**Background**

Packing halls still stack much of their output on pallets by hand. They need an industrial robot arm for palletizing that arrives ready on its own floor frame, with a gripper for closed cartons, and takes one carton at a time. We plan 300 a year.

**Goals**

- Carry 100 kg at the tool face, gripper included, with the load's centre up to 250 mm beyond the face.
- Reach at least 2.35 m from the upright axis to the wrist's centre. Pallets and conveyors may stand on any side, so there can be no blind sector.
- Turn about the upright axis at 120°/s or faster.
- Return to a taught place within 2 mm.
- Lift cartons of up to 15 kg by the top alone, since their neighbours touch them. The smallest top is 450 x 300 mm.
- Pick from sloping chutes, and let later tools work at any angle.

**Constraints**

- The floor frame fits within 1.4 x 2.7 m. It may be anchored.
- The whole weighs at most 1,800 kg without the control cabinet, and moves in one piece by fork truck or crane.
- The tool face follows ISO 9409-1-125-6-M10.
- The site gives three-phase 400 V and air at 6 bar. The cabinet is a separate supply.
- The hall is dry, with carton dust.
- Mechanical stops at both ends of each main axis end an overrun at full speed with full load. Spent parts may be replaced.
- Leads that flex can be changed with the robot in place.
- It is a middle-priced product: cost matters, but so does uptime.
- The maker is a machine builder with machining, sheet-metal, welding and coating shops. Outside suppliers offer castings, forgings, extrusions, gears, heat treatment, mouldings, printed parts and standard components.

# The design

**What 100 kg at full stretch asks**

The shoulder stands 320 mm ahead of the waist axis. The lower arm is 1,060 mm long and the forearm 1,230 mm, set off by 200 mm. Straightened, they reach 320 + 1,060 + √(1,230² + 200²) = 2,626 mm, so the elbow is still bent at the required 2.35 m.

The tool face lies 215 mm beyond the wrist's centre. With the arm level, the load's lever about the shoulder is 2.77 m, which gives 981 N x 2.77 m = 2.7 kN m. The arm's own weight adds an estimated 3.5 kN m. The shoulder must therefore hold about 6.2 kN m.

**Six axes, because the chute slopes**

A four-axis arm with parallel links keeps the tool level without a drive and is the usual palletizer. It can't tilt to a chute or serve a tool at any angle. I take a serial arm with six driven joints.

Wrist motors at the wrist would be simplest. But three of 7 kg each, 2.3 m out, cost 21 x 9.81 x 2.3 = 470 N m at the shoulder. They go over the elbow. The price is a drive shaft inside a drive tube, each about 1 m long, with mitre gears and a controller that corrects the coupling of the last three axes.

**Joint by joint: needed against given**

At 2.6 m, 3 arcminutes of play is already 2.3 mm. So each joint has a bought cycloidal reducer, whose main bearings also carry the joint. Every motor is an AC servo with a brake. Losses take 15 to 28% of motor torque times ratio, and the torques below allow for them.

- **Waist:** 22 N m through gears of 24 and 80 teeth and a 42:1 reducer gives 2,500 N m rated and 6,250 peak. The turning mass is an estimated 1,780 kg m², so the peak reaches full speed in 0.7 s. At 140°/s the motor runs at 3,270 of its 4,000 rpm.
- **Shoulder:** 40 N m at 203:1 gives 6,900 N m against 6,200. No balancer is needed.
- **Elbow:** 22 N m at 160:1 gives 3,000 N m against about 2,400.
- **Roll and bend:** 6.4 N m at 110:1 gives 560 and 550 N m. The load needs 981 x 0.465 = 456 N m, and the wrist's own weight about 30 more.
- **Twist:** 80:1 gives 370 N m, enough for a load centre 0.37 m off the axis.

The waist's bearings see about 8 kN m of tilting moment. Those of the other joints are tilted too, most of all as the waist speeds up. The reducers' supplier must confirm both.

**Iron near the shoulder, aluminium beyond the elbow**

Weldments would need many bent pieces and stress relief. Die-casting tools don't pay at 300 a year. Sand casting suits these cored shapes, with machining only at seats, faces and holes.

The turret and lower arm are ductile iron, for stiffness. At its narrow part the arm is a box of 148 x 112 mm with walls of about 11 mm. With 3.3 kN m on a section of some 206 cm³, it bears 16 MPa, and somewhat more for its rounded corners.

From the elbow on, each kilogram counts at up to 24 N m, so the castings are A356. The forearm's tube is 144 mm outside and 126 inside: 1.55 kN m on 121 cm³ is 13 MPa.

The turret's heel is the hardest-worked place in the iron. An R50 cove leads it into the deck. I estimate 143 MPa in a loaded move against about 190 endured, and this needs a strain test. A break would drop the arm, so the cove or its wall must grow until it bears 190 / 1.5 = 127 MPa at most.

**A full turn, and still a stop**

A fixed lug 40 mm wide in the path of a 50 mm pin at 248 mm radius would cost about 20° of turn. Instead the pin throws a pivoted lever from one pad to the other, which leaves the full ±180° free. In an overrun the lever bends over the base's cheek and is then replaced. A bridge holds its pivot in double shear.

At the shoulder, two urethane buffers sit on a shelf of the turret. The back one, 125 mm across and 100 high, has a lever of 0.41 m. The front one is only 25 mm high, with a lever of 0.13 m. At the elbow, a steel tooth with a long neck gives way before the aluminium ear behind it.

**Holding a carton by its top**

Side clamps and forks need room that the neighbouring cartons take. Four suction cups of 85 mm at −60 kPa hold 4 x 5,675 mm² x 0.06 = 1,362 N. A 15 kg carton lifted at 1 g needs 294 N. The cups cover 423 x 233 mm over their lips, inside the smallest top.

The site has air, so an ejector on the gripper replaces a pump. One valve gives suction and another blows the carton off.

**Leads through six moving joints**

Leads outside the base would wind round it. They rise through a steel tube of 62 mm bore on the waist axis. At 360° per metre a half turn needs 0.5 m of free robot cable, and each lead has at least 0.6 m.

Two trunks climb the lower arm in a sleeve and hang behind the elbow in a loop of 0.95 m, of which the range needs an estimated 0.65. The air hose and gripper lead run through drums round the forearm and past rollers. A spare turn lies in a tray above the gripper.

Split entry frames let finished leads pass. The two boxes that hold 400 V have welded corners and foam gaskets against dust.

**A floor frame that is also ballast**

With the arm level to one side, the whole centre of gravity comes about 0.5 m from the waist axis. The feet end at 0.51 m. A light hollow frame would put it outside. I use a 30 mm steel plate, 1,270 x 2,440 mm, on six pads. Four pads take M20 floor anchors, and these are compulsory.

Four pockets, 168 x 58 mm inside, take the forks. Four M16 eyes rated at 1,000 kg each lift the whole, even if only two carry.

**Building and serving it**

1. Weld and paint the frame.
2. Join turret, waist reducer and base, and set them on the frame's dowels.
3. Slide in the shoulder drive, built on the bench.
4. Add the lower arm, then the elbow with its drive.
5. Enter the forearm from the front with its shafts, and the wrist motors from behind.
6. Build the wrist, then add covers, leads and gripper.

Reamed 6 mm holes in both links of each axis take a gauge that sets the encoder's zero. The drums are split, so their closed halves come off sideways and leave the hose in place.

**Check against the brief**

- **100 kg, centre at 250 mm:** met by every joint's rated torque; missed at the turret's heel, which bears 143 MPa where 127 are allowed, and at the elbow housing, with 56 where 40 are allowed; to be confirmed for the reducers' bearings. The torque margin is smallest at the shoulder, about a tenth, and rests on estimated masses. Each kilogram added to the elbow housing takes about 10 N m of it, so this sum must be done again with the thicker casting.
- **Reach:** met, 2,626 mm.
- **No blind sector:** met, ±180°.
- **Waist speed:** met, 140°/s against 120.
- **Return within 2 mm:** to be tested. The long shafts and the twist axis's gear train add play.
- **Cartons:** met for the smallest top and for a 15 kg lift. A full-speed turn at full stretch adds about 15 x 2.44² x 2.6 = 230 N sideways, and that grip is to be tested on cardboard. At a friction of 0.5 it takes 147 + 230 / 0.5 = 607 N, and twice that for safety, 1,214 N. Speeding up at the waist's peak adds at least 15 x 2.6 x 6,250 / 1,780 = 137 N across the 230, 268 N together; it adds more with a carton on, as the 1,780 kg m² include the full 100 kg. That takes at least 683 N, and doubled 1,366 N, more than the cups give, so the controller must soften the waist's starts and stops with a carton on. Cups of 60 mm would give only 679 N; those of 85 mm give 1,362 N and still fit the smallest top. These cups, not the arm, limit the carton's weight.
- **Sloping chutes, later tools:** met, with ±120° of bend and ±205° of roll. This gripper's tray would meet the forearm at about 112°, so with it the controller stops the bend at ±105°.
- **Frame and mass:** met, 1.27 x 2.44 m within 1.4 x 2.7, and an estimated 1,555 kg against 1,800.
- **Fork truck and crane:** met, with forks at least 1.45 m long, entered from the back, on a truck that lifts 1.6 t at 1.1 m from their heels.
- **Tool face, supplies:** met, with six M10 and a 10 mm pin hole on a 125 mm circle, motors for 400 V and an ejector for 6 bar.
- **Dust:** to be tested.
- **Stops, waist:** to be tested. A lever 54 mm wide would take 40 x 54²/4 x 345 MPa x 0.5 rad = 5.0 kJ at its lowest yield, against an estimated 5.3 kJ. So the lever is 58 mm wide and takes 5.8 kJ without hardening and friction; the 30% or so that they add is left for the drive's push, some 6,250 N m x 0.16 rad = 1.0 kJ. It reaches 172 mm beyond its pivot, so that its corner passes some 2.5 mm under the turret as it is thrown over; at 175 mm it would strike there. At the lowest yield it puts 150 kN on the pin, 160 kN on the pivot and 310 kN on the cheek. Hardening and friction can raise these by the same 30%, to about 195, 210 and 400 kN, and all three parts must still be worked out for that.
- **Stops, shoulder backward and elbow:** to be tested. Estimates say they hold the overrun itself; the drive's push, up to 44 kN at the elbow's tooth, must still be added.
- **Stops, shoulder forward:** missed. The buffer bears the drive's peak, 17 kN m / 0.13 m = 130 kN. An overrun of about 3.9 kJ in half its height would average 310 kN. A crush block that yields only well above 130 kN, and takes the 3.9 kJ on top of the drive's push, must replace it, at some cost in forward swing. Shelf, arm and shoulder bearings must then be worked out for its force.
- **Changing leads in place:** to be tried on the first unit.
- **Cost:** not costed.
- **Uptime:** not shown. The lives of reducers, bearings and flexing leads must be worked out for the hall's daily duty, which the buyer has yet to give.

One more weak spot is the elbow housing. In its sharpest corner I estimate 56 MPa at the rated torque, against about 60 endured, and 140 MPa at the drive's peak, against a yield of 165. I accepted that to keep the weight down, but a break would drop the load. The corner must be thickened inward, as the lower arm's hub sweeps past outside, and the elbow's starts and stops softened, until it bears 60 / 1.5 = 40 MPa at most in any loaded move. That costs some weight and pace. The three wrist axes have no mechanical stops; only the controller limits them.

The model that follows still shows the turret's heel, elbow housing and front buffer without these changes. All three hold up its release for building, and so do the sums for the waist stop's pin, pivot and cheek.

design.py (build123d, millimetres) builds the pieces and their assembly, and ends with product, the parts list, where each made piece names the folder of its shop programs. Its other words: bodies: what moves as one, the first standing still; joins: how the copies of a body hold; joints: a tree, each at 0 in the pose drawn; stops: copies that meet at the end of a range; couples: gears, screws, belts and cables; followers: pushed along until they touch; cables: drawn only; order: each copy with the way it comes from, and how far; show: about six seconds of the product at work; stands: false if it is held, hung or bolted down; mounted: what a wall, door or bench holds; pushed: stays until it is moved on; yearly: how many are made in a year; spec: the ratings, loads, sizes and flows of such a product; drives: what moves each axis; tools: tool points with their payload; tolerances: datums, sizes and fits that matter, by piece. Part 1 of 5:

FILE: design.py
"""Six-axis palletizing robot of 100 kg payload on a steel skid, with a four-cup suction gripper."""
import math
from bisect import bisect
from functools import cache
from itertools import accumulate
from typing import NamedTuple

from build123d import *


# ---------------------------------------------------------------- axes and pose
SKID_TOP = 50
SHOULDER_OUT, SHOULDER_UP = 320, 500
ARM_LENGTH = 1060
ELBOW_OFFSET = 200
FOREARM_LENGTH = 1230
FLANGE_OUT = 215
WAIST_TURN, ARM_LEAN, FOREARM_DROP, TOOL_TURN = -125, 39.8, 33.5, -3.5
BEND = 90 - FOREARM_DROP

BASE = Pos(0, 0, SKID_TOP)
TURRET = BASE * Rot(0, 0, WAIST_TURN)
LOWER = TURRET * Pos(SHOULDER_OUT, 0, SHOULDER_UP) * Rot(0, ARM_LEAN - 90, 0)
ARM = LOWER * Rot(-90, 0, 0)  # x along the lower arm, y to its front, z outward
ELBOW = LOWER * Pos(ARM_LENGTH, 0, 0) * Rot(0, 90 - ARM_LEAN + FOREARM_DROP, 0)
FORE = ELBOW * Pos(0, 0, ELBOW_OFFSET)
HEAD = FORE * Pos(FOREARM_LENGTH, 0, 0)
WRIST = HEAD * Rot(0, BEND, 0)
TOOL = Pos((WRIST * Pos(FLANGE_OUT, 0, 0)).position) * Rot(0, 0, TOOL_TURN)

# ---------------------------------------------------------------- kinds of feature
PITCH = {3: 0.5, 4: 0.7, 5: 0.8, 6: 1, 8: 1.25, 10: 1.5, 12: 1.75, 14: 2, 16: 2, 20: 2.5}
CORE_DRILL = {3: 2.5, 4: 3.3, 5: 4.2, 6: 5, 8: 6.8, 10: 8.5, 12: 10.2, 14: 12, 16: 14, 20: 17.5}
CLEAR = {3: 3.4, 4: 4.5, 5: 5.5, 6: 6.6, 8: 9, 10: 11, 12: 13.5, 16: 17.5, 20: 22}
KEYS = {19: (6, 2.8), 32: (10, 3.3), 50: (14, 3.8)}  # DIN 6885: shaft: width, depth in the hub
SPLINES, SPLINE_DEPTH = {12: (4, 10), 25: (6, 23)}, 1.5  # four straight splines: shaft: width of a groove, the hub's bore
SPLINE_PLAY, SPLINE_GRIP = 0.02, -0.01  # on each flank of a hub with a set screw, and of one that is pressed on
STOCK = 3  # on the faces of castings that are machined
DRAFT = math.tan(math.radians(1.2))
LEAD_IN = 0.8
EDGE_BREAK = 0.3  # on cut edges of large sheet pieces that a hand meets
PILOT_PLAY = 0.02  # off a spigot's radius
SEAT_PLAY, SMALL_PLAY = 0.06, 0.03  # more on the radius of a large and of a small milled seat: a bought unit keeps its catalogue's pilot
CLINCH_HOLE, STUD_HOLE = 5.4, 5  # for self-clinching nuts M4 and earth studs M5
CENTRE = ((0, 0),)
SET_SCREW_RUN_OUT = 1.5  # its thread goes on so far into the bore
MOTOR_SEAT = 4.6  # under a motor's pilot of 3 it squeezes an O-ring of 2 by a fifth
LID_RIM, LID_SCREW, GASKET_THICK, GASKET_ROOM = 19, 8, 3, 2
LID_PLAY, LID_SHOULDER = 1, (6, 4)  # a side, for bends, welds and powder; shoulder screws seat on the tray and hold the lid down on its gasket without drawing its walls in
ENTRY_SIZE, ENTRY_WINDOW, EAR_PITCH = (120, 38, 16), (88, 30), 54  # split frames whose rubber inserts seal and hold each lead
LEAD_CLAMP, LEAD_CLAMP_BOLTS = (90, 30, 32), 37  # block clamps for leads


class Holes(NamedTuple):
    """Like holes at points of a plane whose z looks out of the metal. kind: drill, tap or ream; sink: the diameter of a countersink."""
    on: Plane
    at: tuple
    d: float
    depth: float
    kind: str = "drill"
    sink: float = 0

    @property
    def drill(self):
        return {"drill": self.d, "tap": CORE_DRILL.get(self.d), "ream": round(self.d - (0.3 if self.d <= 13 else 0.5), 1)}[self.kind]

    @property
    def drilled(self):
        return self.depth + {"drill": 0, "tap": 2 * PITCH.get(self.d, 0), "ream": 0}[self.kind]


class Seat(NamedTuple):
    """Round faces milled at points of a plane, from radius inner to outer, with all metal gone up to height. fit: the outer wall is a pilot bore with a lead-in."""
    on: Plane
    inner: float
    outer: float
    height: float
    fit: bool = False
    at: tuple = CENTRE


class Pad(NamedTuple):
    """A flat face of any outline, milled free up to height."""
    on: Plane
    points: tuple
    height: float


class Fold(NamedTuple):
    """Bent sheet: the web's outer sizes, and by side the flanges that stand up from it (height, from, to). ears: by side, how far a flange is widened above its bend to close the corners. edge: the break on its cut edges."""
    t: float
    length: float
    width: float
    flanges: dict
    holes: tuple = ()
    cutouts: tuple = ()
    ears: dict = {}
    edge: float = 0

    @property
    def radius(self):
        return self.t * (1 if self.t <= 3 else 1.5)


class Shell(NamedTuple):
    """Rolled sheet about z from angle start to end. cutouts: (angle, angle, z, z). edge: the break on its cut edges."""
    radius: float
    t: float
    length: float
    start: float
    end: float
    holes: tuple = ()
    cutouts: tuple = ()
    edge: float = 0


class Gear(NamedTuple):
    module: float
    teeth: int

    @property
    def pitch(self):
        return self.module * self.teeth / 2

    @property
    def tip(self):
        return self.pitch + self.module


class Reducer(NamedTuple):
    """A bought cycloidal reducer. Radii of carrier, body, flange and bore; length, and the flange's two faces, from the output face."""
    carrier: float
    body: float
    flange: float
    bore: float
    length: float
    front: float
    back: float
    case_bolts: tuple
    case_m: int
    out_bolts: tuple
    out_m: int
    ratio: float
    drain: float = 0  # the level of a grease outlet in its case


class Motor(NamedTuple):
    """A bought servo motor: square of its flange, lengths of its parts, and its interface."""
    square: float
    flange: float
    stator: float
    brake: float
    encoder: float
    pilot: float
    shaft: float
    shaft_length: float
    bolts: tuple
    m: int
    plug: float


def polar(r, angle):
    return r * math.cos(math.radians(angle)), r * math.sin(math.radians(angle))


def circle(r, count, start=0):
    return tuple(polar(r, start + k * 360 / count) for k in range(count))


def grid(x, y):
    return tuple(dict.fromkeys((i * x, j * y) for i in (-1, 1) for j in (-1, 1)))


def oblong(x0, y0, x1, y1, r=0):
    return (x0, y0, r), (x1, y0, r), (x1, y1, r), (x0, y1, r)


def facing(way, x=0, y=0, z=0):
    normal = [int(way[0] + "1") * (way[1] == axis) for axis in "XYZ"]
    return Plane((x, y, z), x_dir=(0, 1, 0) if way[1] == "X" else (1, 0, 0), z_dir=normal)


def radial(r, angle, z, about=Plane.XY, lean=0):
    """The plane that looks outward at radius r, that angle and height z of another plane, and leans back."""
    return Plane(about.location * Rot(0, 0, angle) * facing("+X", r, 0, z).location * Rot(-lean, 0, 0))


def flipped(plane):
    return Plane(plane.origin, x_dir=plane.x_dir, z_dir=-plane.z_dir)


def placed(plane, x=0, y=0, z=0, turn=0):
    return plane.location * Pos(x, y, z) * Rot(0, 0, turn)


def boxed(length, width, height, floor=(), ends=(), top=(), sides=(), t=2):
    """A box of sheet: a tray with two ends and two lips with clinch nuts, and a cover bent to a U. Holes are given in the piece that has them."""
    half, lip, screw = length / 2 - 2 * t - 1, 20, 13
    nuts = tuple(Holes(facing(way, 0, side * width / 2, screw), grid(half - 14, 0), CLINCH_HOLE, t) for way, side in (("+Y", 1), ("-Y", -1)))
    holes = tuple(Holes(facing(way, 0, side * (width / 2 + t), height + t - screw), grid(half - 14, 0), CLEAR[4], t) for way, side in (("+Y", 1), ("-Y", -1)))
    tall, across = (height, 2 * t + 1 - width / 2, width / 2 - 2 * t - 1), (height + t, -length / 2, length / 2)
    tray = Fold(t, length, width, {"+X": tall, "-X": tall, "+Y": (lip, -half, half), "-Y": (lip, -half, half)}, (*nuts, *floor, *ends))
    return tray, Fold(t, length, width + 2 * t, {"+Y": across, "-Y": across}, (*holes, *top, *sides))


def closed_pan(length, width, height, t, holes, cutouts=()):
    """A pan with four walls that meet at the corners. The corners and their reliefs are welded shut before coating"""
    x, y = length / 2 - 2 * t - 1, width / 2 - 2 * t - 1
    return Fold(t, length, width, {"+Y": (height, -x, x), "-Y": (height, -x, x), "+X": (height, -y, y), "-X": (height, -y, y)}, holes, cutouts, {"+Y": t + 0.8, "-Y": t + 0.8, "+X": 2 * t + 1, "-X": 2 * t + 1})


def sealed_box(length, width, height, holes, window, top, lid_windows=(), t=2):
    """A deep pan with a window for leads, and a shallow one as its lid, which presses a gasket on the rim."""
    screws, play = grid(length / 2 - 19, 0), LID_PLAY
    nuts = tuple(Holes(facing(way, 0, side * width / 2, height - LID_SCREW), screws, CLINCH_HOLE, t) for way, side in (("+Y", 1), ("-Y", -1)))
    ways = tuple(Holes(facing(way, 0, side * (width / 2 + t + play), t + GASKET_ROOM + LID_SCREW), screws, LID_SHOULDER[0] + 0.2, t) for way, side in (("+Y", 1), ("-Y", -1)))
    return closed_pan(length, width, height, t, (*nuts, *holes), (window,)), closed_pan(length + 2 * (t + play), width + 2 * (t + play), LID_RIM, t, (*ways, *top), lid_windows)


def zero_hole(r, angle, z, about=Plane.XY, depth=10):
    """Each axis has a reamed hole in both of its links. At its zero the two lie in one plane and take the pins of a gauge, and the encoder is set"""
    return Holes(radial(r, angle, z, about), CENTRE, 6, depth, "ream")


def half_shell(radius, t, length, middle, screws, at, cutouts=()):
    """Half a drum round the angle middle, with a hole for each of the screws that falls in it."""
    holes = tuple(Holes(radial(radius + t, a, at), CENTRE, CLEAR[6], t) for a in screws if math.cos(math.radians(a - middle)) > 0)
    return Shell(radius, t, length, middle - 89.8, middle + 89.8, holes, cutouts)


def earth_hole(x, y):
    return Holes(facing("-Z"), ((x, -y),), STUD_HOLE, 2)


def cover_place(tray, gasket=0):
    return Pos(0, 0, tray.flanges["+X"][0] + gasket + tray.t) * Rot(180, 0, 0)


def entry_window(x):
    return x - ENTRY_WINDOW[1] / 2, -ENTRY_WINDOW[0] / 2, x + ENTRY_WINDOW[1] / 2, ENTRY_WINDOW[0] / 2


def meshed(driver, driven, toward, turned=0):
    """The angle at which a spur gear that lies in direction toward from its driver meshes with it; each has a tooth on its own x axis."""
    return toward + 180 + 180 / driven.teeth + (toward - turned) * driver.teeth / driven.teeth


# ---------------------------------------------------------------- motors, reducers and gears
MAIN_MOTOR = Motor(176, 14, 150, 50, 35, 114.3, 32, 58, circle(100, 4, 45), 12, 23)
SHOULDER_MOTOR = MAIN_MOTOR._replace(stator=170)
WRIST_MOTOR = Motor(100, 10, 140, 40, 22, 95, 19, 64, circle(57.5, 4, 45), 8, 17)
ELBOW_GROUPS = tuple(polar(r, 120 * k - 5 + a) for k in range(3) for r, a in ((92, -14), (92, 0), (92, 14), (68, -10), (68, 10)))
BEND_GROUPS = tuple(polar(64, a) for a in (*range(-113, 0, 17), 104, 121))
WAIST_REDUCER = Reducer(150, 170, 196, 50, 117, 80, 107, circle(184, 16, 11.25), 12, circle(125, 12, 15), 16, 42, -72)
SHOULDER_REDUCER = WAIST_REDUCER._replace(bore=30, length=135, back=110, ratio=203, drain=0)
ELBOW_REDUCER = Reducer(112, 127, 150, 28, 115, 58, 78, circle(139, 18, 10), 10, ELBOW_GROUPS, 12, 160)
ROLL_REDUCER = Reducer(100, 111, 131, 26, 110, 50, 70, circle(121, 12, 15), 10, circle(87, 12, 15), 10, 44, -36)
BEND_REDUCER = Reducer(74, 82, 99, 17, 56, 42, 56, circle(91, 12, 15), 6, BEND_GROUPS, 8, 44)
TWIST_REDUCER = Reducer(58, 70, 92, 12, 57, 34, 47, circle(81, 12, 15), 6, circle(50, 8, 22.5), 8, 32, -28)
CENTRE_GEAR, WAIST_PINION = Gear(2.5, 80), Gear(2.5, 24)
WRIST_WHEEL, WRIST_PINION, SIDE_GEAR = Gear(2, 60), Gear(2, 24), Gear(2, 24)
BEND_MITRE, TWIST_MITRE = Gear(2.5, 28), Gear(2, 20)
BACKLASH = 0.12

# ---------------------------------------------------------------- skid
SKID_THICK, SKID_HALF, SKID_FRONT, SKID_BACK, SKID_CORNER = 30, 635, -1455, 985, 180
SKID_OUTLINE = oblong(-SKID_HALF, SKID_FRONT, SKID_HALF, SKID_BACK, -SKID_CORNER)
SKID_EDGE = 0.5  # the chamfer on both cut edges
SKID_PAD = oblong(-130, -110, 130, 110, 10)
SKID_PAD_HOLE = Holes(facing("+Z", z=SKID_TOP - SKID_THICK), CENTRE, CLEAR[20], SKID_TOP - SKID_THICK)
SKID_PADS = tuple((x, y) for x in (-380, 380) for y in (-1200, -200, 740))
POCKET_WIDTH, POCKET_HEIGHT, POCKET_WALL, POCKET_LENGTH = 180, 70, 6, 160
POCKETS = tuple((x, y) for x in (-480, 480) for y in (-350, 545))
FOOT_BOLTS = tuple(polar(262, side + a) for side in (0, 180) for a in (-53, -25, 25, 53))  # all stand clear of the boxes, for a key from above
FOOT_DOWELS = grid(0, 270)
# Four eyes M16 of grade 8 (1000 kg each on a slanted sling) stand round the centre of gravity and lift the whole
SKID_EYES = Holes(Plane.XY, tuple((side * x, y) for x, y in ((393, SKID_FRONT + 68), (260, SKID_BACK - 68)) for side in (-1, 1)), 16, SKID_THICK, "tap")
SKID_HOLES = (
    SKID_EYES,
    Holes(Plane.XY, FOOT_BOLTS, 20, SKID_THICK, "tap"),
    Holes(Plane.XY, FOOT_DOWELS, 16, 16, "ream"),
    Holes(Plane.XY, tuple((x, y) for x, y in SKID_PADS if y > -1000), CLEAR[20], SKID_THICK, sink=CLEAR[20] + 2 * SKID_EDGE),  # floor anchors
)
SKID_SINKS = tuple(Holes(facing("-Z", z=-SKID_THICK), tuple((x, -y) for x, y in holes.at), holes.drill, 3, sink=holes.d + 2 * SKID_EDGE) for holes in SKID_HOLES if holes.kind == "tap")  # where the threads run out

# ---------------------------------------------------------------- base
FOOT_TOP, BASE_TOP, BASE_FLOOR, WAIST_FACE, CABLE_LEVEL = 32, 190, 100, 125, 79
FOOT_OUTLINE = tuple((x, y, 25) for x, y in ((300, -120), (300, 120), (105, 315), (-105, 315), (-300, 120), (-300, -120), (-105, -315), (105, -315)))
BASE_PROFILE = ((0, 0), (225, 0), (224, 30), (215, 40, 14), (212, 148, 3), (208, 152, 3), (207, BASE_TOP, 3), (192, BASE_TOP, 3), (190, WAIST_FACE + 5, 8), (0, WAIST_FACE + 5))
BASE_ROOM = ((0, -40), (189, -40), (192, -STOCK), (190, BASE_FLOOR - STOCK, 10), (32, BASE_FLOOR - STOCK), (32, 132), (30, 165), (0, 165))
GUSSET = ((200, 25), (292, 25), (291, 38), (200, 140))
CONNECTOR_FACE = radial(222, 180, 130, lean=1.5)
SWITCH_ANGLE = -122
SWITCH_FACE = radial(207.5, SWITCH_ANGLE, 171, lean=1.5)
TUBE_RADIUS, TUBE_BOLTS = 35, circle(47, 3, 30)
TUBE_PROFILE = ((31, -8, -3), (56, -8, -0.5), (56, 0), (TUBE_RADIUS - PILOT_PLAY, 0), (TUBE_RADIUS - PILOT_PLAY, 212, -1.5), (31, 212, -1.5))
TUBE_LEADS = {"waist": (-105, 20), "shoulder": (-160, 20), "waist code": (-132, 6), "shoulder code": (150, 22), "trunk": (-25, 17), "signals": (40, 21), "air": (92, 21), "gripper": (110, 6)}  # angle and radius in the tube
TUBE_GUARD = ((29.5, -12), (31, -12), (31, 0), (35, 0), (35, 5, 2), (29.5, 5, 3))  # the leads rub on it and not on the steel
TUBE_HOLES = Holes(facing("-Z", z=-8), TUBE_BOLTS, CLEAR[6], 8)
BOX_BOLTS, BASE_ENTRY = ((-45, 30), (45, 30), (-45, -15), (45, -15)), -51
BASE_LEADS = {"waist": (15, -6, 15), "shoulder": (33, 7, 15), "waist code": (-38, 7, 6), "shoulder code": (-38, -7, 6), "trunk": (-6, 0, 22), "signals": (-26, 7, 10), "air": (35, -8, 12),
              "gripper": (-27, -8, 6), "battery": (15, 10, 5)}  # place in the entry frame, and diameter
BASE_WINDOW = oblong(-ENTRY_WINDOW[0] / 2, BASE_ENTRY - ENTRY_WINDOW[1] / 2, ENTRY_WINDOW[0] / 2, BASE_ENTRY + ENTRY_WINDOW[1] / 2, 5)
# The waist's stop, at the back of the base: a pin under the turret throws a lever over from one buffer to the other, which leaves a whole turn free
# An overrun with 100 kg at full reach and speed brings 5.3 kJ, the motor's rotor included. The lever bends over its cheek at 11.6 kN m, and stays before the pin for 0.5 rad: 5.8 kJ at the least yield,
# and 7.5 kJ with hardening and friction. That puts up to 195 kN on the pin (510 MPa), 400 kN on the cheek, and 210 kN on the pivot, which a bridge holds in double shear. Lever and pads are then replaced.
WAIST_ZERO, LEVER_WIDTH, LEVER_THICK, LEVER_LENGTH, LEVER_SWING, LEVER_PIVOT, LEVER_FULCRUM = -90, 58, 40, 172, 20, 25, 72
LEVER_FACE, LEVER_ROOM, PIVOT_SEAT = radial(227, WAIST_ZERO + 180, 62, lean=1.5), LEVER_THICK + 2, 12.5
LEVER_OUTLINE = tuple((side * LEVER_WIDTH / 2, *end) for side, end in ((-1, (-27, 26)), (1, (-27, 26)), (1, (LEVER_LENGTH, 4)), (-1, (LEVER_LENGTH, 4))))
LEVER_HOLE = Holes(facing("+Z", z=LEVER_THICK), CENTRE, LEVER_PIVOT + 0.5, LEVER_THICK)
WAIST_BUFFER = (40, LEVER_THICK, 5)
WAIST_BUFFER_AT, LEVER_GAP = LEVER_FULCRUM - WAIST_BUFFER[0] / 2, LEVER_WIDTH / 2 + WAIST_BUFFER[2]
CHEEK_HALF, CHEEK_TOP, CHEEK_RELIEF = 124, 92, 58  # above the fulcrum each cheek falls away by this angle, and leaves the lever room to bend
CHEEK_ROOMS = tuple(oblong(x - 33, 150, x + 33, 212, 14) for x in (-74, 74))  # the cheeks are cored from inside
LEVER_CHEEK = [(LEVER_GAP / math.cos(math.radians(LEVER_SWING)) + v * math.tan(math.radians(LEVER_SWING)), v) for v in (-29, LEVER_FULCRUM - 12)]
LEVER_CHEEK.append((LEVER_CHEEK[1][0] + (CHEEK_TOP + 5 - LEVER_CHEEK[1][1]) * math.tan(math.radians(CHEEK_RELIEF)), CHEEK_TOP + 5))
BRIDGE_THICK, BRIDGE_BOLTS = 15, ((-72, -2), (72, -2), (-88, 38), (88, 38))
BRIDGE_OUTLINE = oblong(-110, -27, 110, 60, 12)
BRIDGE_HOLES = (Holes(facing("+Z", z=BRIDGE_THICK), BRIDGE_BOLTS, CLEAR[16], BRIDGE_THICK), Holes(facing("+Z", z=BRIDGE_THICK), CENTRE, LEVER_PIVOT, BRIDGE_THICK, "ream"))
LEVER_HOLES = (Holes(LEVER_FACE, CENTRE, LEVER_PIVOT, PIVOT_SEAT, "ream"), Holes(LEVER_FACE, CENTRE, 20, 38, "tap"), Holes(LEVER_FACE.offset(LEVER_ROOM), BRIDGE_BOLTS, 16, 34, "tap"))
# Four eyes M16 (DIN 580: 500 kg each on a slanted sling) lift the folded arm without its skid
BASE_EYE_ANGLES = (-39, 39, 141, 219)
BASE_EYES = Holes(facing("+Z", z=FOOT_TOP), tuple(polar(265, a) for a in BASE_EYE_ANGLES), 16, FOOT_TOP, "tap")
BASE_FOOT_HOLES = Holes(facing("+Z", z=FOOT_TOP - 2), FOOT_BOLTS, CLEAR[20], FOOT_TOP)
BASE_CARRIER_HOLES = Holes(facing("-Z", z=BASE_FLOOR), WAIST_REDUCER.out_bolts, CLEAR[16], 32)
BASE_TRAY_HOLES = Holes(facing("+Z", z=FOOT_TOP), ((-100, -262), (100, -262)), 6, 14, "tap")
BASE_BOX_HOLES = Holes(CONNECTOR_FACE, BOX_BOLTS, 6, 13, "tap")
BASE_SWITCH_HOLES = Holes(SWITCH_FACE, grid(0, 9), 5, 10, "tap")
BASE_SEATS = (
    Seat(facing("-Z"), 185, 340, 5),
    Seat(BASE_CARRIER_HOLES.on, 111, 139, 5),
    Seat(BASE_CARRIER_HOLES.on, 25, 58, 5),
    Seat(BASE_FOOT_HOLES.on, 0, 17, 6, at=FOOT_BOLTS),
    Seat(facing("+Z", z=WAIST_FACE), 25, WAIST_REDUCER.carrier + SEAT_PLAY, 5, True),
    Seat(facing("-Z", z=WAIST_FACE + 1), 25, TUBE_RADIUS + SMALL_PLAY, WAIST_FACE + 1 - BASE_FLOOR, True),
)
BASE_HOLES = (
    BASE_FOOT_HOLES, BASE_CARRIER_HOLES, BASE_EYES, BASE_TRAY_HOLES, BASE_BOX_HOLES, BASE_SWITCH_HOLES,
    Holes(facing("-Z"), FOOT_DOWELS, 16, 18, "ream"),
    Holes(BASE_CARRIER_HOLES.on, TUBE_BOLTS, 6, 13, "tap"),
    Holes(CONNECTOR_FACE, ((-EAR_PITCH, BASE_ENTRY), (EAR_PITCH, BASE_ENTRY)), 5, 14, "tap"),
    zero_hole(207.3, 135, 176), *LEVER_HOLES,
    Holes(facing("-Y", 0, -214, CABLE_LEVEL), CENTRE, 12, 30),  # battery lead
)

# the connector box at the base's left, and the battery box at its front
CONNECTOR_BOX = BASE * placed(CONNECTOR_FACE, turn=90)
INLETS, INLET_SIZES, FILTER_AT = ((0, 11), (0, 58)), ((44, 92, 40), (28, 80, 40)), (0, -44)  # power and signals: they differ in size, so neither takes the other's plug
HOSE_INLETS = Holes(facing("-Y", 0, -75, 42), ((-30, 0), (5, 0), (38, 0)), 20.5, 2)
GLAND_LEADS, GLAND_HEIGHT = (12, 12, 6), 22  # glands M20 seal and grip the two hoses and the switch's lead
CONNECTOR_TRAY, CONNECTOR_COVER = sealed_box(
    148, 150, 74,
    holes=(Holes(facing("+Z", z=2), tuple((y, -x) for x, y in BOX_BOLTS), CLEAR[6], 2), Holes(facing("+Z", BASE_ENTRY, 0, 2), grid(0, EAR_PITCH), CLEAR[5], 2), earth_hole(45, 0), HOSE_INLETS),
    window=entry_window(BASE_ENTRY),
    top=(Holes(facing("-Z"), tuple((x + side * EAR_PITCH, y) for x, y in (*INLETS, FILTER_AT) for side in (-1, 1)), CLINCH_HOLE, 2), earth_hole(34, 20)),
    lid_windows=tuple((5 - length / 2, 4 - y - width / 2, length / 2 - 5, width / 2 - y - 4) for (_, y), (width, length, _) in zip(INLETS, INLET_SIZES)))
BATTERY_BOX = BASE * Pos(0, -272, FOOT_TOP)
BOARD_SIZE, BOARD_BOLTS, BOARD_PLUG, STANDOFF = (150, 56, 1.6), grid(69, 22), (55, 21), 8
CELL_X, CELL_Y, HOLDER_PEGS = 10, -5, ((2.75, 6), (49.23, -6))  # two holders Keystone 2460 for AA cells
BATTERY_TRAY = Fold(2, 272, 92, {"+X": (50, -46, 41), "-X": (50, -46, 41), "+Y": (104, -131, 131)}, (
    *(Holes(facing(way, side * 136, 0, 34), grid(24, 0), CLINCH_HOLE, 2) for way, side in (("+X", 1), ("-X", -1))),
    Holes(facing("+Z", z=2), tuple((x, y + 272) for x, y in BASE_TRAY_HOLES.at), CLEAR[6], 2),
    Holes(facing("+Z", z=2), BOARD_BOLTS, 4.2, 2),
    Holes(facing("+Y", 0, 46, CABLE_LEVEL - FOOT_TOP), CENTRE, 12, 2)))
BATTERY_FRONT = BASE * facing("+Y", 0, -326, 71.5).location
BATTERY_COVER = Fold(1.5, 275, 139, {"+X": (100, -65.5, 37), "-X": (100, -65.5, 37), "-Y": (100, -133.5, 133.5)}, (
    *(Holes(facing(way, side * 137.5, 5.5, 54), grid(0, 24), CLEAR[4], 1.5) for way, side in (("+X", 1), ("-X", -1))),
    Holes(facing("-Y", 0, -69.5, 14), grid(98, 0), CLINCH_HOLE, 1.5)), ((-98, 46, 140, 72),))  # two screws on top blank the fixing points of a cable clip

# ---------------------------------------------------------------- turret
WAIST_OUT = facing("-Z", z=WAIST_FACE)
TURRET_FACE, TURRET_TOP, GEAR_ROOM_TOP = WAIST_FACE + WAIST_REDUCER.back, 305, 285
WAIST_MOTOR_AT = (-CENTRE_GEAR.pitch - WAIST_PINION.pitch, 0)
SHOULDER_FACE = 235
SHOULDER_OUTPUT = facing("+Y", SHOULDER_OUT, SHOULDER_FACE, SHOULDER_UP)
SHOULDER_AXIS = facing("+Y", SHOULDER_OUT, 0, SHOULDER_UP)
CHEEK = SHOULDER_FACE - SHOULDER_REDUCER.back
TURRET_PROFILE = ((0, 224), (205, 224), (205, 260, 8), (182, 276, 12), (178, 302, 14), (0, 302))
GEAR_ROOM = ((0, 160), (207, 190), (207, TURRET_FACE - STOCK), (166, TURRET_FACE - STOCK), (166, GEAR_ROOM_TOP, 8), (0, GEAR_ROOM_TOP))
MOTOR_BOSS = ((0, 240), (60, 240), (118, 284, 10), (118, 312), (0, 312))
DOME = ((0, CHEEK + STOCK), (200, CHEEK + STOCK), (203, 0), (199, -22, 60), (168, -66, 160), (133, -125, 8), (0, -125))
DOME_ROOM = ((0, 175), (164, 175), (167, CHEEK + STOCK), (167, 86), (187, 78, 10), (188, 0, 40), (156, -58, 140), (119, -112, 6), (118, -125), (115, -165), (0, -165))
# The pedestal's heel holds down the overhang of the whole arm. It runs into the deck in a wide cove, and in a blend on each side
HEEL_COVE, HEEL_FAR_BLEND, HEEL_NEAR_BLEND, HEEL_FAR, HEEL_NEAR = 50, 22, 30, -130, 155
PEDESTAL = ((116, 306, HEEL_COVE), (56, 298), (150, 236, 20), (215, 236, 60), (428, 305, 25), (476, 390, 15), (476, 432, 10), (116, 450, 10))
PEDESTAL_ROOM = ((130, 301, 10), (184, 301, 20), (218, 254, 10), (418, 318, 12), (460, 394, 10), (460, 418, 8), (130, 430, 8))
PEDESTAL_FAR, PEDESTAL_NEAR = -105, 118
HEEL_SECTION = ((HEEL_FAR, 280), (HEEL_NEAR, 280), (HEEL_NEAR, 297), (PEDESTAL_NEAR + 2, 302, HEEL_NEAR_BLEND), (PEDESTAL_NEAR - 1, 360), (PEDESTAL_FAR + 1, 340), (PEDESTAL_FAR - 2, 301, HEEL_FAR_BLEND), (HEEL_FAR, 295))
HEEL_PLAN = ((50, HEEL_FAR), (118, HEEL_FAR), (146, PEDESTAL_FAR + 2), (146, 0), (139, HEEL_NEAR), (50, HEEL_NEAR))
BRACKET_FACE, BRACKET_BOSSES = 285, ((-70, -268), (70, -268))
# The shoulder's stops are two urethane buffers on a shelf of the turret, which takes their thrust in compression
# Backward the arm lands on the large one, which ends an overrun at full speed before the arm reaches the leads on the shelf. Forward the lever is 0.13 m: 130 kN at the drive's peak, 26 MPa.
SHELF, SHELF_REACH = ((-155, 250, 12), (150, 240, 12), (150, 299.8), (-155, 299.8, 6)), 250
BACK_BUFFER, FRONT_BUFFER, FRONT_BUFFER_LEAN = (125, 100), (80, 25), 22
BACK_BUFFER_HOLE = Holes(facing("+Z", -90, 187, 292), CENTRE, 12, 24, "tap")
FRONT_BUFFER_HOLE = Holes(Plane((156, 170, 273), x_dir=(0, 1, 0), z_dir=(math.cos(math.radians(FRONT_BUFFER_LEAN)), math.tan(math.radians(1.5)), math.sin(math.radians(FRONT_BUFFER_LEAN)))), CENTRE, 12, 24, "tap")
ABUTMENT = ((-50, -21, 8), (0, -41, 3), (0, 41, 3), (-22, 41, 6), (-50, 30, 6))
STOP_BOSS, STOP_BOSS_HALF = ((205, 243, 4), (292, 243, 4), (294, 308, 8), (203, 308, 8)), 44
STOP_PIN_SEAT = Seat(facing("-Z", 248, 0, STOP_BOSS[0][1] + 54), 0, 25, 54, True)
STOP_PIN_FACE = Seat(STOP_PIN_SEAT.on.offset(STOP_PIN_SEAT.height), 0, 30, 8)
STOP_PIN_D, STOP_PIN_LENGTH, STOP_PIN_END = 2 * STOP_PIN_SEAT.outer + 0.07, 88, 32  # u6 in H7; its free end is a cone
STOP_PIN_PROFILE = ((0, 0), (STOP_PIN_D / 2, 0, -1), (STOP_PIN_D / 2, STOP_PIN_SEAT.height + 1), (STOP_PIN_END / 2, STOP_PIN_LENGTH, 2), (0, STOP_PIN_LENGTH))
TURRET_CLAMP_HOLES = Holes(Plane((117.2, -48, 425), x_dir=(0, 1, 0), z_dir=(-1, -math.tan(math.radians(1.5)), 0)), grid(LEAD_CLAMP_BOLTS, 0), 6, 16, "tap")
TURRET_LEADS = {"waist": (21, 15), "waist code": (7, 6), "shoulder code": (-5, 6), "shoulder": (-19, 15)}  # place in the clamp, and diameter
SHELF_CLAMP_AT = (58, 211)
TRUNK_CLAMP_HOLES = Holes(Plane((*SHELF_CLAMP_AT, SHELF[2][1] - (SHELF_CLAMP_AT[1] - 100) * DRAFT), x_dir=(1, 0, 0), z_dir=(0, DRAFT, 1)), grid(LEAD_CLAMP_BOLTS, 0), 6, 16, "tap")  # on the shelf; it ends the waist's twist
SHELF_LEADS = {"trunk": (17, 22), "signals": (-2, 10), "air": (-15.5, 12), "gripper": (-27, 6)}
TURRET_CASE_HOLES = Holes(facing("-Z", z=TURRET_FACE), WAIST_REDUCER.case_bolts, 12, 22, "tap")
TURRET_MOTOR_HOLES = Holes(facing("+Z", *WAIST_MOTOR_AT, TURRET_TOP), MAIN_MOTOR.bolts, 12, 21, "tap")
TURRET_CHEEK_HOLES = Holes(SHOULDER_AXIS.offset(CHEEK), SHOULDER_REDUCER.case_bolts, 12, 24, "tap")
TURRET_BRACKET_HOLES = Holes(facing("+Y", y=BRACKET_FACE), BRACKET_BOSSES, 12, 24, "tap")
TURRET_GREASE = Holes(facing("+Z", z=300), ((-10, -100), (40, -100)), 6, 300 - GEAR_ROOM_TOP, "tap")  # inlet and vent; the old grease leaves by the reducer's case
TOOLING_PAD = oblong(-44, -298, 44, -236, 6)  # the vises grip it while the cheek is machined
CHIN = Plane((452, 60, 347.5), x_dir=(0, 1, 0), z_dir=(85, 0, -48))
CHIN_WINDOW = oblong(-24, -20, 24, 20, 6)
TURRET_SEATS = (
    Seat(TURRET_CASE_HOLES.on, 160, 210, 6),
    Seat(facing("-Z", z=TURRET_FACE + 12), 160, WAIST_REDUCER.body + SEAT_PLAY, 12, True),
    Seat(TURRET_MOTOR_HOLES.on, 0, 122, 9),
    Seat(facing("+Z", z=TURRET_TOP), 0, 60, 9),
    Seat(TURRET_MOTOR_HOLES.on.offset(-MOTOR_SEAT), 0, MAIN_MOTOR.pilot / 2 + SMALL_PLAY, MOTOR_SEAT, True),
    Seat(TURRET_MOTOR_HOLES.on.offset(-28), 0, 35, 25),
    Seat(facing("+Z", z=TURRET_TOP - 10), 0, 45, 10, True),
    Seat(facing("+Z", z=GEAR_ROOM_TOP - 1), 0, 38, 12),
    Seat(TURRET_CHEEK_HOLES.on, 160, 206, 6),
    Seat(BACK_BUFFER_HOLE.on, 0, BACK_BUFFER[0] / 2 + 2, 8),
    Seat(SHOULDER_AXIS.offset(80), 160, SHOULDER_REDUCER.body + SEAT_PLAY, CHEEK - 80, True),
    Seat(TURRET_BRACKET_HOLES.on, 0, 25, 6, at=BRACKET_BOSSES),
    STOP_PIN_FACE, STOP_PIN_SEAT,
)
TURRET_HOLES = (TURRET_CASE_HOLES, TURRET_MOTOR_HOLES, TURRET_CHEEK_HOLES, TURRET_BRACKET_HOLES, BACK_BUFFER_HOLE, FRONT_BUFFER_HOLE, TURRET_CLAMP_HOLES, TRUNK_CLAMP_HOLES, TURRET_GREASE,
                zero_hole(205, 135 - WAIST_ZERO, 245), zero_hole(200.6, 180, 105, SHOULDER_AXIS))
# The dog hangs under the reducer's flange, so its angles count clockwise from above. It covers the switch over the last 3 degrees before each end of the waist's turn, and warns the controller
DOG_THICK, DOG_BOLTS, DOG_ANGLE = 3, WAIST_REDUCER.case_bolts[8:10], WAIST_ZERO + 180 - SWITCH_ANGLE
DOG_OUTLINE = tuple((*polar(r, DOG_ANGLE + angle), corner) for r, angle, corner in ((219, 2, 3), (219, -2, 3), (203, -3, 0), (198, -25, 4), (173, -26, 2), (173, -9.5, 0), (173, 7, 2), (199, 7, 4), (203, 3, 0)))
DOG_HOLES = Holes(facing("+Z", z=DOG_THICK), DOG_BOLTS, CLEAR[12], DOG_THICK)
CENTRE_GEAR_AT, CENTRE_GEAR_BOLTS = 250, circle(51, 6)
CENTRE_GEAR_PROFILE = ((41, 0, -LEAD_IN), (CENTRE_GEAR.tip, 0), (CENTRE_GEAR.tip, 22), (82, 22), (78, 12), (41, 12, -0.5))
CENTRE_GEAR_HOLES = Holes(facing("+Z", z=12), CENTRE_GEAR_BOLTS, CLEAR[6], 12)
PINION_SEAT, WAIST_PINION_END, WAIST_PINION_TEETH, WAIST_WASHER = 4, MAIN_MOTOR.shaft_length + 1, 27, (6.6, 38, 4)  # each pinion's hub seats on the motor shaft's shoulder, under an end screw
WAIST_PINION_PROFILE = ((16, 0, -0.5), (WAIST_PINION.tip, 0), (WAIST_PINION.tip, WAIST_PINION_TEETH), (25, WAIST_PINION_TEETH, 1), (25, WAIST_PINION_END - PINION_SEAT, -0.5), (16, WAIST_PINION_END - PINION_SEAT, -0.3))
GUIDE_WHEEL_AT = (412, -364)
HARNESS_OUTLINE = ((-112, -240, 10), (-112, -298, 10), (130, -298, 60), (340, -335, 40), (400, -392, 20), (446, -376, 20), (436, -326, 20), (150, -240, 60))
BRACKET_THICK = 10
BRACKET_TOP = facing("+Z", z=BRACKET_THICK)
SLEEVE_FEET = ((271, -300), (25, -268))
HARNESS_HOLES = (Holes(BRACKET_TOP, BRACKET_BOSSES, CLEAR[12], BRACKET_THICK), Holes(BRACKET_TOP, (GUIDE_WHEEL_AT,), 10, BRACKET_THICK, "tap"), Holes(BRACKET_TOP, SLEEVE_FEET, 10, BRACKET_THICK, "tap"),
                 Holes(BRACKET_TOP, ((-40, -268), (-15, -268)), 10, BRACKET_THICK))
GUIDE_WHEEL = ((6, 0), (44, 0, -1), (44, 24, -2), (26, 24), (22, 15), (6, 15))  # it is clamped, and the main sleeve's tether runs round it
FLANGE_THICK, FLANGE_SPIGOT = 20, 8  # the motor flanges of shoulder and elbow

# ---------------------------------------------------------------- lower arm
PARTING = 165
ARM_ROWS = tuple((x, back, front, inner, outer, (4, 6), PARTING) for x, back, front, inner, outer in (
    (30, -198, 200, 134, 262), (115, -176, 212, 134, 265), (190, -150, 208, 134, 267), (255, -128, 183, 137, 268), (335, -108, 157, 143, 268), (510, -80, 129, 148, 266),
    (680, -62, 107, 148, 262), (790, -56, 92, 148, 260), (865, -68, 97, 148, 256), (935, -103, 119, 148, 245), (1000, -135, 140, 148, 226), (1050, -146, 146, 150, 210), (1207, -146, 146, 153, 184)))
ARM_ROOM_ROWS = tuple((x, back, front, inner, outer, (4, 5), PARTING + 15) for x, back, front, inner, outer in (
    (215, -120, 178, 150, 252), (255, -113, 166, 150, 256), (335, -96, 144, 154, 257), (510, -69, 118, 159, 255), (680, -51, 96, 159, 251), (790, -45, 81, 159, 249), (865, -55, 85, 159, 245), (915, -76, 98, 159, 237)))
ARM_OUTSIDE, ELBOW_FACE, SKIRT = 272, 120, 75
SHOULDER_HUB = ((0, 130), (212, 130, 5), (213, PARTING), (210, ARM_OUTSIDE + STOCK, 14), (0, ARM_OUTSIDE + STOCK))
SHOULDER_RECESS = ((0, 261), (158, 261, 6), (163, 280), (0, 280))
SHOULDER_POCKET = ((0, 95), (198, 95), (200, 130), (198, SHOULDER_FACE - 5, 10), (0, SHOULDER_FACE - 5))
ELBOW_HUB = ((0, ELBOW_FACE - 5), (131, ELBOW_FACE - 5, 4), (132.5, SKIRT), (149, SKIRT, 2), (151, PARTING), (150.5, 174, 6), (0, 174))
ELBOW_RECESS = ((40, 146, 5), (116, 146, 8), (120, 175), (117, 290), (0, 290), (0, 218), (34, 218, 4))
ARM_PADS = ((305, 10), (745, 8))
ELBOW_LUG_ANGLE, ELBOW_LUG = 27.5, ((140, -14.3), (172, -10.6, 2), (172, 10.6, 2), (140, 14.3))
ARM_SHOULDER_HOLES = Holes(facing("+Z", z=258), SHOULDER_REDUCER.out_bolts, CLEAR[16], 30)
ARM_ELBOW_HOLES = Holes(facing("+Z", ARM_LENGTH, 0, 143), ELBOW_GROUPS, CLEAR[12], 30)
# The old grease of shoulder and elbow leaves on the output side: through the carrier into a sump in the arm, and out by a plug
ARM_SUMPS = tuple(Seat(facing("-Z", x, 0, z + 3), 0, 56, 3) for x, z in ((0, SHOULDER_FACE), (ARM_LENGTH, ELBOW_FACE)))
ARM_DRAINS = tuple(Holes(facing("+Z", x, 0, top), (polar(51, angle),), 6, top - sump.on.origin.Z, "tap")
                   for x, top, angle, sump in zip((0, ARM_LENGTH), (SHOULDER_RECESS[0][1], ELBOW_RECESS[0][1]), (90, 55), ARM_SUMPS))
BRACKET_BOLTS, BRACKET_REACH, SIDE_REACH = ((-14, 0), (14, 0)), 125, 44
CLAMP_BRACKETS = (Pos(*ARM_PADS[1], ARM_OUTSIDE) * Rot(0, 0, -90), Pos(ARM_LENGTH, 0, 215) * Rot(0, 0, -32))
CLAMP_BRACKET_HOLES = (Holes(BRACKET_TOP, BRACKET_BOLTS, CLEAR[8], BRACKET_THICK), Holes(BRACKET_TOP, ((BRACKET_REACH, 0), (SIDE_REACH, 0)), 10, BRACKET_THICK, "tap"))
ARM_SEATS = (
    Seat(facing("-Z", z=SHOULDER_FACE), 95, SHOULDER_REDUCER.carrier + SEAT_PLAY, 5, True),
    Seat(facing("-Z", z=SHOULDER_FACE + 0.5), 0, 96, 6),
    Seat(facing("-Z", ARM_LENGTH, 0, ELBOW_FACE), 0, ELBOW_REDUCER.carrier + SEAT_PLAY, 5, True),
    Seat(facing("+Z", z=ARM_OUTSIDE), 155, 212, 6),
    Seat(ARM_SHOULDER_HOLES.on, 110, 140, 5),
    Seat(facing("+Z", z=ARM_OUTSIDE), 0, 36, 6, at=ARM_PADS),
    Seat(Plane(CLAMP_BRACKETS[1]), 0, 38, 6),
    Seat(ARM_ELBOW_HOLES.on, 57, 103, 5),
    *ARM_SUMPS,
)
ARM_HOLES = (
    ARM_SHOULDER_HOLES, ARM_ELBOW_HOLES,
    Holes(facing("+Z", z=ARM_OUTSIDE), ARM_PADS[:1], 10, 18, "tap"),
    *(Holes(Plane(at), BRACKET_BOLTS, 8, depth, "tap") for at, depth in zip(CLAMP_BRACKETS, (24, 16))),
    *ARM_DRAINS, zero_hole(212.4, -90, 146, depth=8), zero_hole(149.4, -90, 95, facing("+Z", ARM_LENGTH)),
    Holes(facing("-Z", z=138), tuple((x, -y - dy) for (x, y), dy in zip(ARM_PADS, (0, BRACKET_BOLTS[1][0]))), CLEAR[6], 26),  # tooling holes under the pads
)
MAIN_CLAMP, SIDE_CLAMP, CLAMP_FOOT = (76, 54, 56, 6), (52, 42, 30, 4), 6  # bore, the height of its middle, length and wall
CLAMPS = (ARM * Pos(*ARM_PADS[0], ARM_OUTSIDE) * Rot(0, 0, -18), *(ARM * at * placed(BRACKET_TOP, BRACKET_REACH, turn=angle) for at, angle in zip(CLAMP_BRACKETS, (72, 52))))
SIDE_CLAMPS = tuple(ARM * at * placed(BRACKET_TOP, SIDE_REACH, turn=angle) for at, angle in zip(CLAMP_BRACKETS, (84, 54)))
# A rubber star in the top holder grips the two trunks, and lets the three water hoses slide: place and diameter
STAR_LENGTH, STAR_LEADS, STAR_HOSES = 30, {"trunk": (0, 22, 22), "signals": (8, -14, 10)}, ((-12, -20, 21), (-21, 2, 21), (21, 2, 21))
LEAD_STAR = CLAMPS[2] * facing("+X", 0, 0, MAIN_CLAMP[1]).location

# ---------------------------------------------------------------- elbow housing
ELBOW_OUTPUT = facing("+Y", y=ELBOW_FACE)
ELBOW_SEAT = ELBOW_FACE - ELBOW_REDUCER.back
ROLL_FACE, MOTOR_WALL, GEAR_CASE, DRUM_START, DRUM_RADIUS = 365, 175, 193, 200, 141
ROLL_AXIS = facing("+X", z=ELBOW_OFFSET)
NOSE = ROLL_FACE - ROLL_REDUCER.back
MOTOR_ANGLES = (208, 128.5, 51.5)  # roll, bend, twist
WRIST_MOTORS_AT = tuple(polar(WRIST_WHEEL.pitch + WRIST_PINION.pitch, a) for a in MOTOR_ANGLES)
ELBOW_RING = ((0, -4), (151, -4), (151.1, 0), (150, ELBOW_SEAT + STOCK), (0, ELBOW_SEAT + STOCK))
ELBOW_RING_ROOM = ((0, -14), (124, -14), (124, ELBOW_SEAT + STOCK), (122, 75), (0, 75))
GUARD = ((-140, 55, 6), (-140, -150, 60), (176, -150, 14), (176, 84, 4), (150, 84, 4), (150, 55))
GUARD_ROOM = ((-128, 120), (-128, -138, 50), (158, -138, 10), (146, 120))
GUARD_DEPTH = -108
# A haunch fills the corner between ring and barrel up to the sweep of the lower arm's hub, and a knee ties them on the far side, under the roll motor. At the rated 3000 N m
# they bear 28 MPa, and 56 in the sharpest corner; sand-cast A356-T6 endures 60. At the peak of 7500 N m it is 70 and 140 MPa, and the yield is 165.
GUSSET_FRONT = ((174, -60), (178, 10, 150), (199, 64, 10))
HAUNCH = ((-90, 119), (0, 100), (120, -60), *GUSSET_FRONT, (199, 213), (171, 213), (169, 201, 11), (40, 186, 150))
HAUNCH_FRONT = ((-21, -70), (40, -70), (60, 50, 80), (139, 150, 60), (139, 230), (-21, 230))
HAUNCH_PLAN = ((-100, -6), (168, -6, 15), (171, -22), (210, -22), (210, 142), (110, 138, 40), (12, 43, 10), (-100, 36))
HUB_SWEEP = ((0, 43), (157, 43, 4), (158, 67, 4), (176, 72, 3), (178, 150), (0, 150))
KNEE = ((146, 106, 8), (150, 56, 80), (138, 0, 80), (134, -60), *GUSSET_FRONT, (199, 106))
HAUNCH_ROOM, HAUNCH_ROOM_SPAN = ((92, 170, 10), (170, 178, 12), (170, 92, 10)), (-45, 86)  # it is cored from the motors' side, and so is a box
MOTOR_WALL_OUTLINE = ((0, 163), (84, 160, 10), (108, 120, 10), (129, 0, 40), (100, -85, 60), (42, -122, 60), (0, -129), (-60, -122, 40), (-127, -96, 10), (-168, -52, 14), (-168, 42, 14), (-108, 121, 10), (-45, 160, 20))
BARREL = ((0, 186), (140, 186), (141, 199), (144, 202, 2), (144, 220, 2), (134, 226, 8), (133, 302), (0, 302))
BARREL_ROOM = ((0, 184), (20, 184, 3), (24, GEAR_CASE), (116, GEAR_CASE, 7), (116, 246, 6), (108, 255), (108, NOSE + STOCK), (135, NOSE + STOCK), (135, 335), (0, 350))
# The elbow's stop is a tooth of steel, dowelled to an ear of the housing, that meets a like tooth of the arm on either flank
# The drive's peak puts 44 kN on it. Its long neck bends from 61 kN, and takes up the 1.4 kJ of an overrun at full speed, the motor's rotor included, in 23 mm and with 80 kN at most; it is then replaced.
STOP_ANGLE, STOP_FACE, STOP_THICK, STOP_FLANK, STOP_TIP, STOP_NECK, STOP_ROOT, STOP_BACK = 130, 72, 50, 13.5, 154, 185, 232, 272

STOP_EAR = ((70, -117), (STOP_BACK + 2, -73, 14), (STOP_BACK + 2, 73, 14), (70, 117))
EAR_SECTION = ((132, -9), (168, -9, 40), (238, 19, 40), (290, 22), (290, 69), (222, 69, 30), (157, 43, 6), (130, 43))  # it bears 140 MPa at 80 kN, and yields at 165
STOP_PAD = ((STOP_ROOT - 4, -70, 6), (STOP_BACK, -70, 12), (STOP_BACK, 70, 12), (STOP_ROOT - 4, 70, 6))
STOP_SIDE = ((STOP_TIP, 3, 1), (STOP_NECK, round(3 + (STOP_NECK - STOP_TIP) * math.tan(math.radians(STOP_FLANK)), 1)), (STOP_ROOT, 14.5, 8), (STOP_ROOT, 66, 6), (STOP_BACK, 66, 10))
STOP_OUTLINE, STOP_MIDDLE = (*((x, -y, *r) for x, y, *r in STOP_SIDE), *STOP_SIDE[::-1]), (STOP_ROOT + STOP_BACK) / 2
STOP_HOLES = tuple(Holes(facing("+Z", STOP_MIDDLE, 0, STOP_THICK), grid(0, y), d, STOP_THICK, kind) for y, d, kind in ((22, CLEAR[16], "drill"), (51, 16, "ream")))  # it is reamed together with the housing
ELBOW_BUFFER = (17, 44, 3)
MOTOR_PAD = Pad(flipped(ROLL_AXIS.offset(MOTOR_WALL)), ((-145, 92, 10), (-22, 92, 10), (-22, -13), (140, -13, 10), (140, -175, 10), (-145, -175, 10)), 9)
ELBOW_CASE_HOLES = Holes(facing("+Y", y=ELBOW_SEAT), ELBOW_REDUCER.case_bolts, 10, 24, "tap")
STOP_SEAT = Plane(placed(facing("+Y", y=STOP_FACE), turn=STOP_ANGLE))
ELBOW_STOP_HOLES = tuple(Holes(Plane(placed(STOP_SEAT, holes.on.origin.X)), holes.at, 16, depth, kind) for holes, depth, kind in zip(STOP_HOLES, (34, 30), ("tap", "ream")))
ROLL_CASE_HOLES = Holes(ROLL_AXIS.offset(NOSE), ROLL_REDUCER.case_bolts, 10, 23, "tap")
MOTOR_PLACES = tuple((x, -y) for x, y in WRIST_MOTORS_AT)
STAND_BOLTS = ((-12, -149), (54, -149))
ELBOW_TOOLING = Holes(ROLL_AXIS.offset(198), ((-155, -38), (-155, 28)), 9, 29)  # a wing of the motor wall holds the casting on the table
DRUM_SCREWS = tuple(-22 + 90 * k for k in range(4))
ELBOW_GREASE = tuple(Holes(radial(133.8, a, 238, ROLL_AXIS), CENTRE, 6, 19, "tap") for a in (-55, 100))  # inlet and vent, shut by flush plugs; they and the outlet in the reducer's case lie under the near half of the rear drum
ELBOW_SEATS = (
    Seat(ELBOW_CASE_HOLES.on, 118, 153, 6),
    Seat(Plane(placed(STOP_SEAT, STOP_MIDDLE)), 0, 76, 5),
    Seat(facing("+Y", y=-12), 118, ELBOW_REDUCER.body + SEAT_PLAY, ELBOW_SEAT + 12, True),
    Seat(facing("+Y", y=-22), 118, ELBOW_REDUCER.body - 0.4, 11),
    Seat(ROLL_CASE_HOLES.on, 102, 138, 6),
    Seat(ROLL_AXIS.offset(NOSE - 44), 102, ROLL_REDUCER.body + SEAT_PLAY, 44, True),
    Seat(ROLL_AXIS.offset(DRUM_START - 1), DRUM_RADIUS, 160, 28),
    Seat(MOTOR_PAD.on.offset(-MOTOR_SEAT), 0, WRIST_MOTOR.pilot / 2 + SMALL_PLAY, MOTOR_SEAT, True, MOTOR_PLACES),
    Seat(MOTOR_PAD.on.offset(-19), 0, 28, 16, at=MOTOR_PLACES),
)
ELBOW_HOLES = (
    ELBOW_CASE_HOLES, *ELBOW_STOP_HOLES, ROLL_CASE_HOLES, ELBOW_TOOLING, *ELBOW_GREASE, zero_hole(150.6, 180, 21, facing("+Y")), zero_hole(133, 180, 282, ROLL_AXIS),
    Holes(MOTOR_PAD.on, tuple((x + u, y + v) for x, y in MOTOR_PLACES for u, v in WRIST_MOTOR.bolts), 8, 17, "tap"),
    Holes(MOTOR_PAD.on, STAND_BOLTS, 8, 16, "tap"),
    *(Holes(radial(DRUM_RADIUS, a, 211, ROLL_AXIS), CENTRE, 6, 12, "tap") for a in DRUM_SCREWS),
    Holes(facing("+X", 176, -72, -20), grid(11, 18), 6, 9, "tap"),
)

# gears of the wrist drives; each stands at the rear face of its teeth
TWIST_PLANE, BEND_PLANE, ROLL_PLANE, WHEEL_WIDTH = 197, 212, 227, 12
TUBE_START, TUBE_END, SHAFT_START, SHAFT_END = 211, FOREARM_LENGTH - 36, 186, FOREARM_LENGTH - 15
TUBE_D, TUBE_BORE, SHAFT_D = 25, 17, 12
PINION_PLANES, PINION_END = {"Roll pinion": ROLL_PLANE, "Bend pinion": BEND_PLANE, "Twist pinion": TWIST_PLANE}, WRIST_MOTOR.shaft_length + 1
END_WASHER = (6.6, 24, 2)
TWIST_WHEEL_PROFILE = ((SPLINES[SHAFT_D][1] / 2, -11, -0.5), (14, -11, -0.5), (14, 0, 1), (WRIST_WHEEL.tip, 0), (WRIST_WHEEL.tip, WHEEL_WIDTH), (SPLINES[SHAFT_D][1] / 2, WHEEL_WIDTH, -0.5))
BEND_WHEEL_PROFILE = ((SPLINES[TUBE_D][1] / 2, 4, -0.5), (19, 4), (19, 0, -0.5), (WRIST_WHEEL.tip, 0), (WRIST_WHEEL.tip, WHEEL_WIDTH), (19, WHEEL_WIDTH, 1), (19, 21, -0.5), (SPLINES[TUBE_D][1] / 2, 21, -0.5))
ROLL_WHEEL_PROFILE = ((25, 0, -0.5), (WRIST_WHEEL.tip, 0), (WRIST_WHEEL.tip, WHEEL_WIDTH), (35, WHEEL_WIDTH, 1), (35, 24, -0.5), (25, 24, -0.5))
# At the drives' peaks the splines' flanks bear 50 MPa on the tube and 105 MPa on the shafts of 12.
TUBE_SPLINES, SHAFT_SPLINES = ((TUBE_START, BEND_PLANE + 21), (TUBE_END, TUBE_END - 18)), ((SHAFT_START, TUBE_START - 2), (SHAFT_END, TUBE_END + 2))
# The shaft runs in two needle bearings at each end. At the rated 665 N on its mitre gear it tilts 0.06 degrees in them, and at the peak the front one bears 3 kN of its 7.
NEEDLE_SEAT, NEEDLE_PRESS, NEEDLE_LENGTH, NEEDLE_SPAN = 18, 0.04, 16, 36  # a drawn cup is oversize until it is pressed in, and needs no shoulder
NEEDLES_AT = (TUBE_START, TUBE_START + NEEDLE_SPAN, TUBE_END - NEEDLE_LENGTH - NEEDLE_SPAN, TUBE_END - NEEDLE_LENGTH)
CLIP_GROOVE = (12, 1.3)  # for DIN 471, 25 x 1.2; the tube is too long for the lathe, and the grinder plunges 0.5 of the standard's 0.55
# The tube is located in the cartridge, between a circlip and its mitre gear; at the rear its bearing is free to slide in the roll input.
# The front spacer ring and thrust washer are ground to suit, and set the backlash of the two mitre pairs.
SPACER_RING = ((12.55, 0), (14.3, 0), (14.3, 2), (12.55, 2))
THRUST_WASHER = ((6.1, 0), (11, 0), (11, 2), (6.1, 2))
STEADY_BUSH, BUSH_GROOVE = ((6.15, 0), (8.38, 0), (8.38, 20, -0.5), (6.15, 20, -1.2)), (7.2, 8.38, 8, 12)  # it keeps the shaft from whirling; a spring pin holds it by the groove
BUSH_PIN_HOLE = Holes(radial(TUBE_D / 2, 0, (TUBE_START + TUBE_END) / 2), CENTRE, 3, 4.3)

# covers on the elbow housing
HOOD_ANGLE = 96
REAR_SIDE, FRONT_SIDE = DRUM_SCREWS[0] + 45, 45  # each drum is two halves, which come off sideways
REAR_DRUM, REAR_DRUM_BACK = (half_shell(DRUM_RADIUS, 2, 240, REAR_SIDE + far, DRUM_SCREWS, 11, window) for far, window in ((0, ((52, 82, 45, 200),)), (180, ())))
HOOD_AT = FORE * Pos(324, 0, 0) * Rot(HOOD_ANGLE - 90, 0, 0) * facing("-Z", 0, 46, DRUM_RADIUS + 3.5).location
HOOD = Fold(1.5, 204, 124, {"-Y": (49, 26, 102)})
STAND_AT = ELBOW * Pos(MOTOR_WALL - 237.5, 21, 322)
VALVE_BOX = ELBOW * Pos(-205, 21, 330)
VALVE_BOX_BOLTS, VALVE_ENTRY = ((-70, -40), (-70, 40), (100, -40), (100, 40)), -112
MOTOR_LEADS = {"elbow": (-34, -5, 15), "elbow code": (-34, 10, 6), "roll": (-13, -6, 11), "roll code": (-13, 8, 6), "bend": (8, -6, 11), "bend code": (8, 8, 6), "twist": (30, -6, 11), "twist code": (30, 8, 6)}
# A clamp on a bracket under the box takes the pull of the trunks' loop off their plugs; one on the stand's side ends the loop of the gripper's lead and hose
LEAD_BRACKET_AT, LEAD_BRACKET_BOLTS = ELBOW * facing("-Z", -240, 74, 322).location, ((-11, 12), (11, 12))
LEAD_BRACKET = Fold(5, 44, 60, {"-Y": (90, -22, 22)}, (Holes(facing("+Z", z=5), LEAD_BRACKET_BOLTS, CLEAR[6], 5), Holes(facing("-Y", 0, -30, 73), CENTRE, 6, 5, "tap")))
ELBOW_LEADS, DRESS_LEADS = {"trunk": (-16, 22), "signals": (11, 10)}, {"gripper": (18, 18), "air": (37, 12)}
STAND = Fold(8, 475, 136, {"+X": (46, -46, 46), "+Y": (46, 10, 212), "-Y": (46, 10, 212)}, (
    Holes(facing("-X", 229.5, -21, -122), STAND_BOLTS, CLEAR[8], 8),
    Holes(facing("+Z", z=8), tuple((x - 142.5, y) for x, y in VALVE_BOX_BOLTS), 6, 8, "tap"),
    Holes(facing("+Y", 150, 68, 33), grid(29, 0), 6, 8, "tap"),
    Holes(Plane(placed(facing("+Y", 27, 68, 34), turn=90)), CENTRE, 6, 8, "tap"),
    Holes(Plane(STAND_AT.inverse() * LEAD_BRACKET_AT), LEAD_BRACKET_BOLTS, 6, 8, "tap")), edge=EDGE_BREAK)
MANIFOLD_PORTS, MANIFOLD_OUT = (48, 71, 94), 45
TERMINALS_AT = (-25, 50)
# Thread, half the pitch of the two screws, and outlet. The power and the signal plug differ in size, so neither fits the other's socket.
TOOL_SOCKET, POWER_SOCKET, SIGNAL_SOCKET = (32, 27, 0), (45, 33, 26), (23, 22, 17)
SOCKET_FACES = (facing("+X", 135, 0, 42), Plane(placed(facing("+Y", -96, 74, 42), turn=-45)), Plane(placed(facing("+Y", -30, 74, 36), turn=-45)))
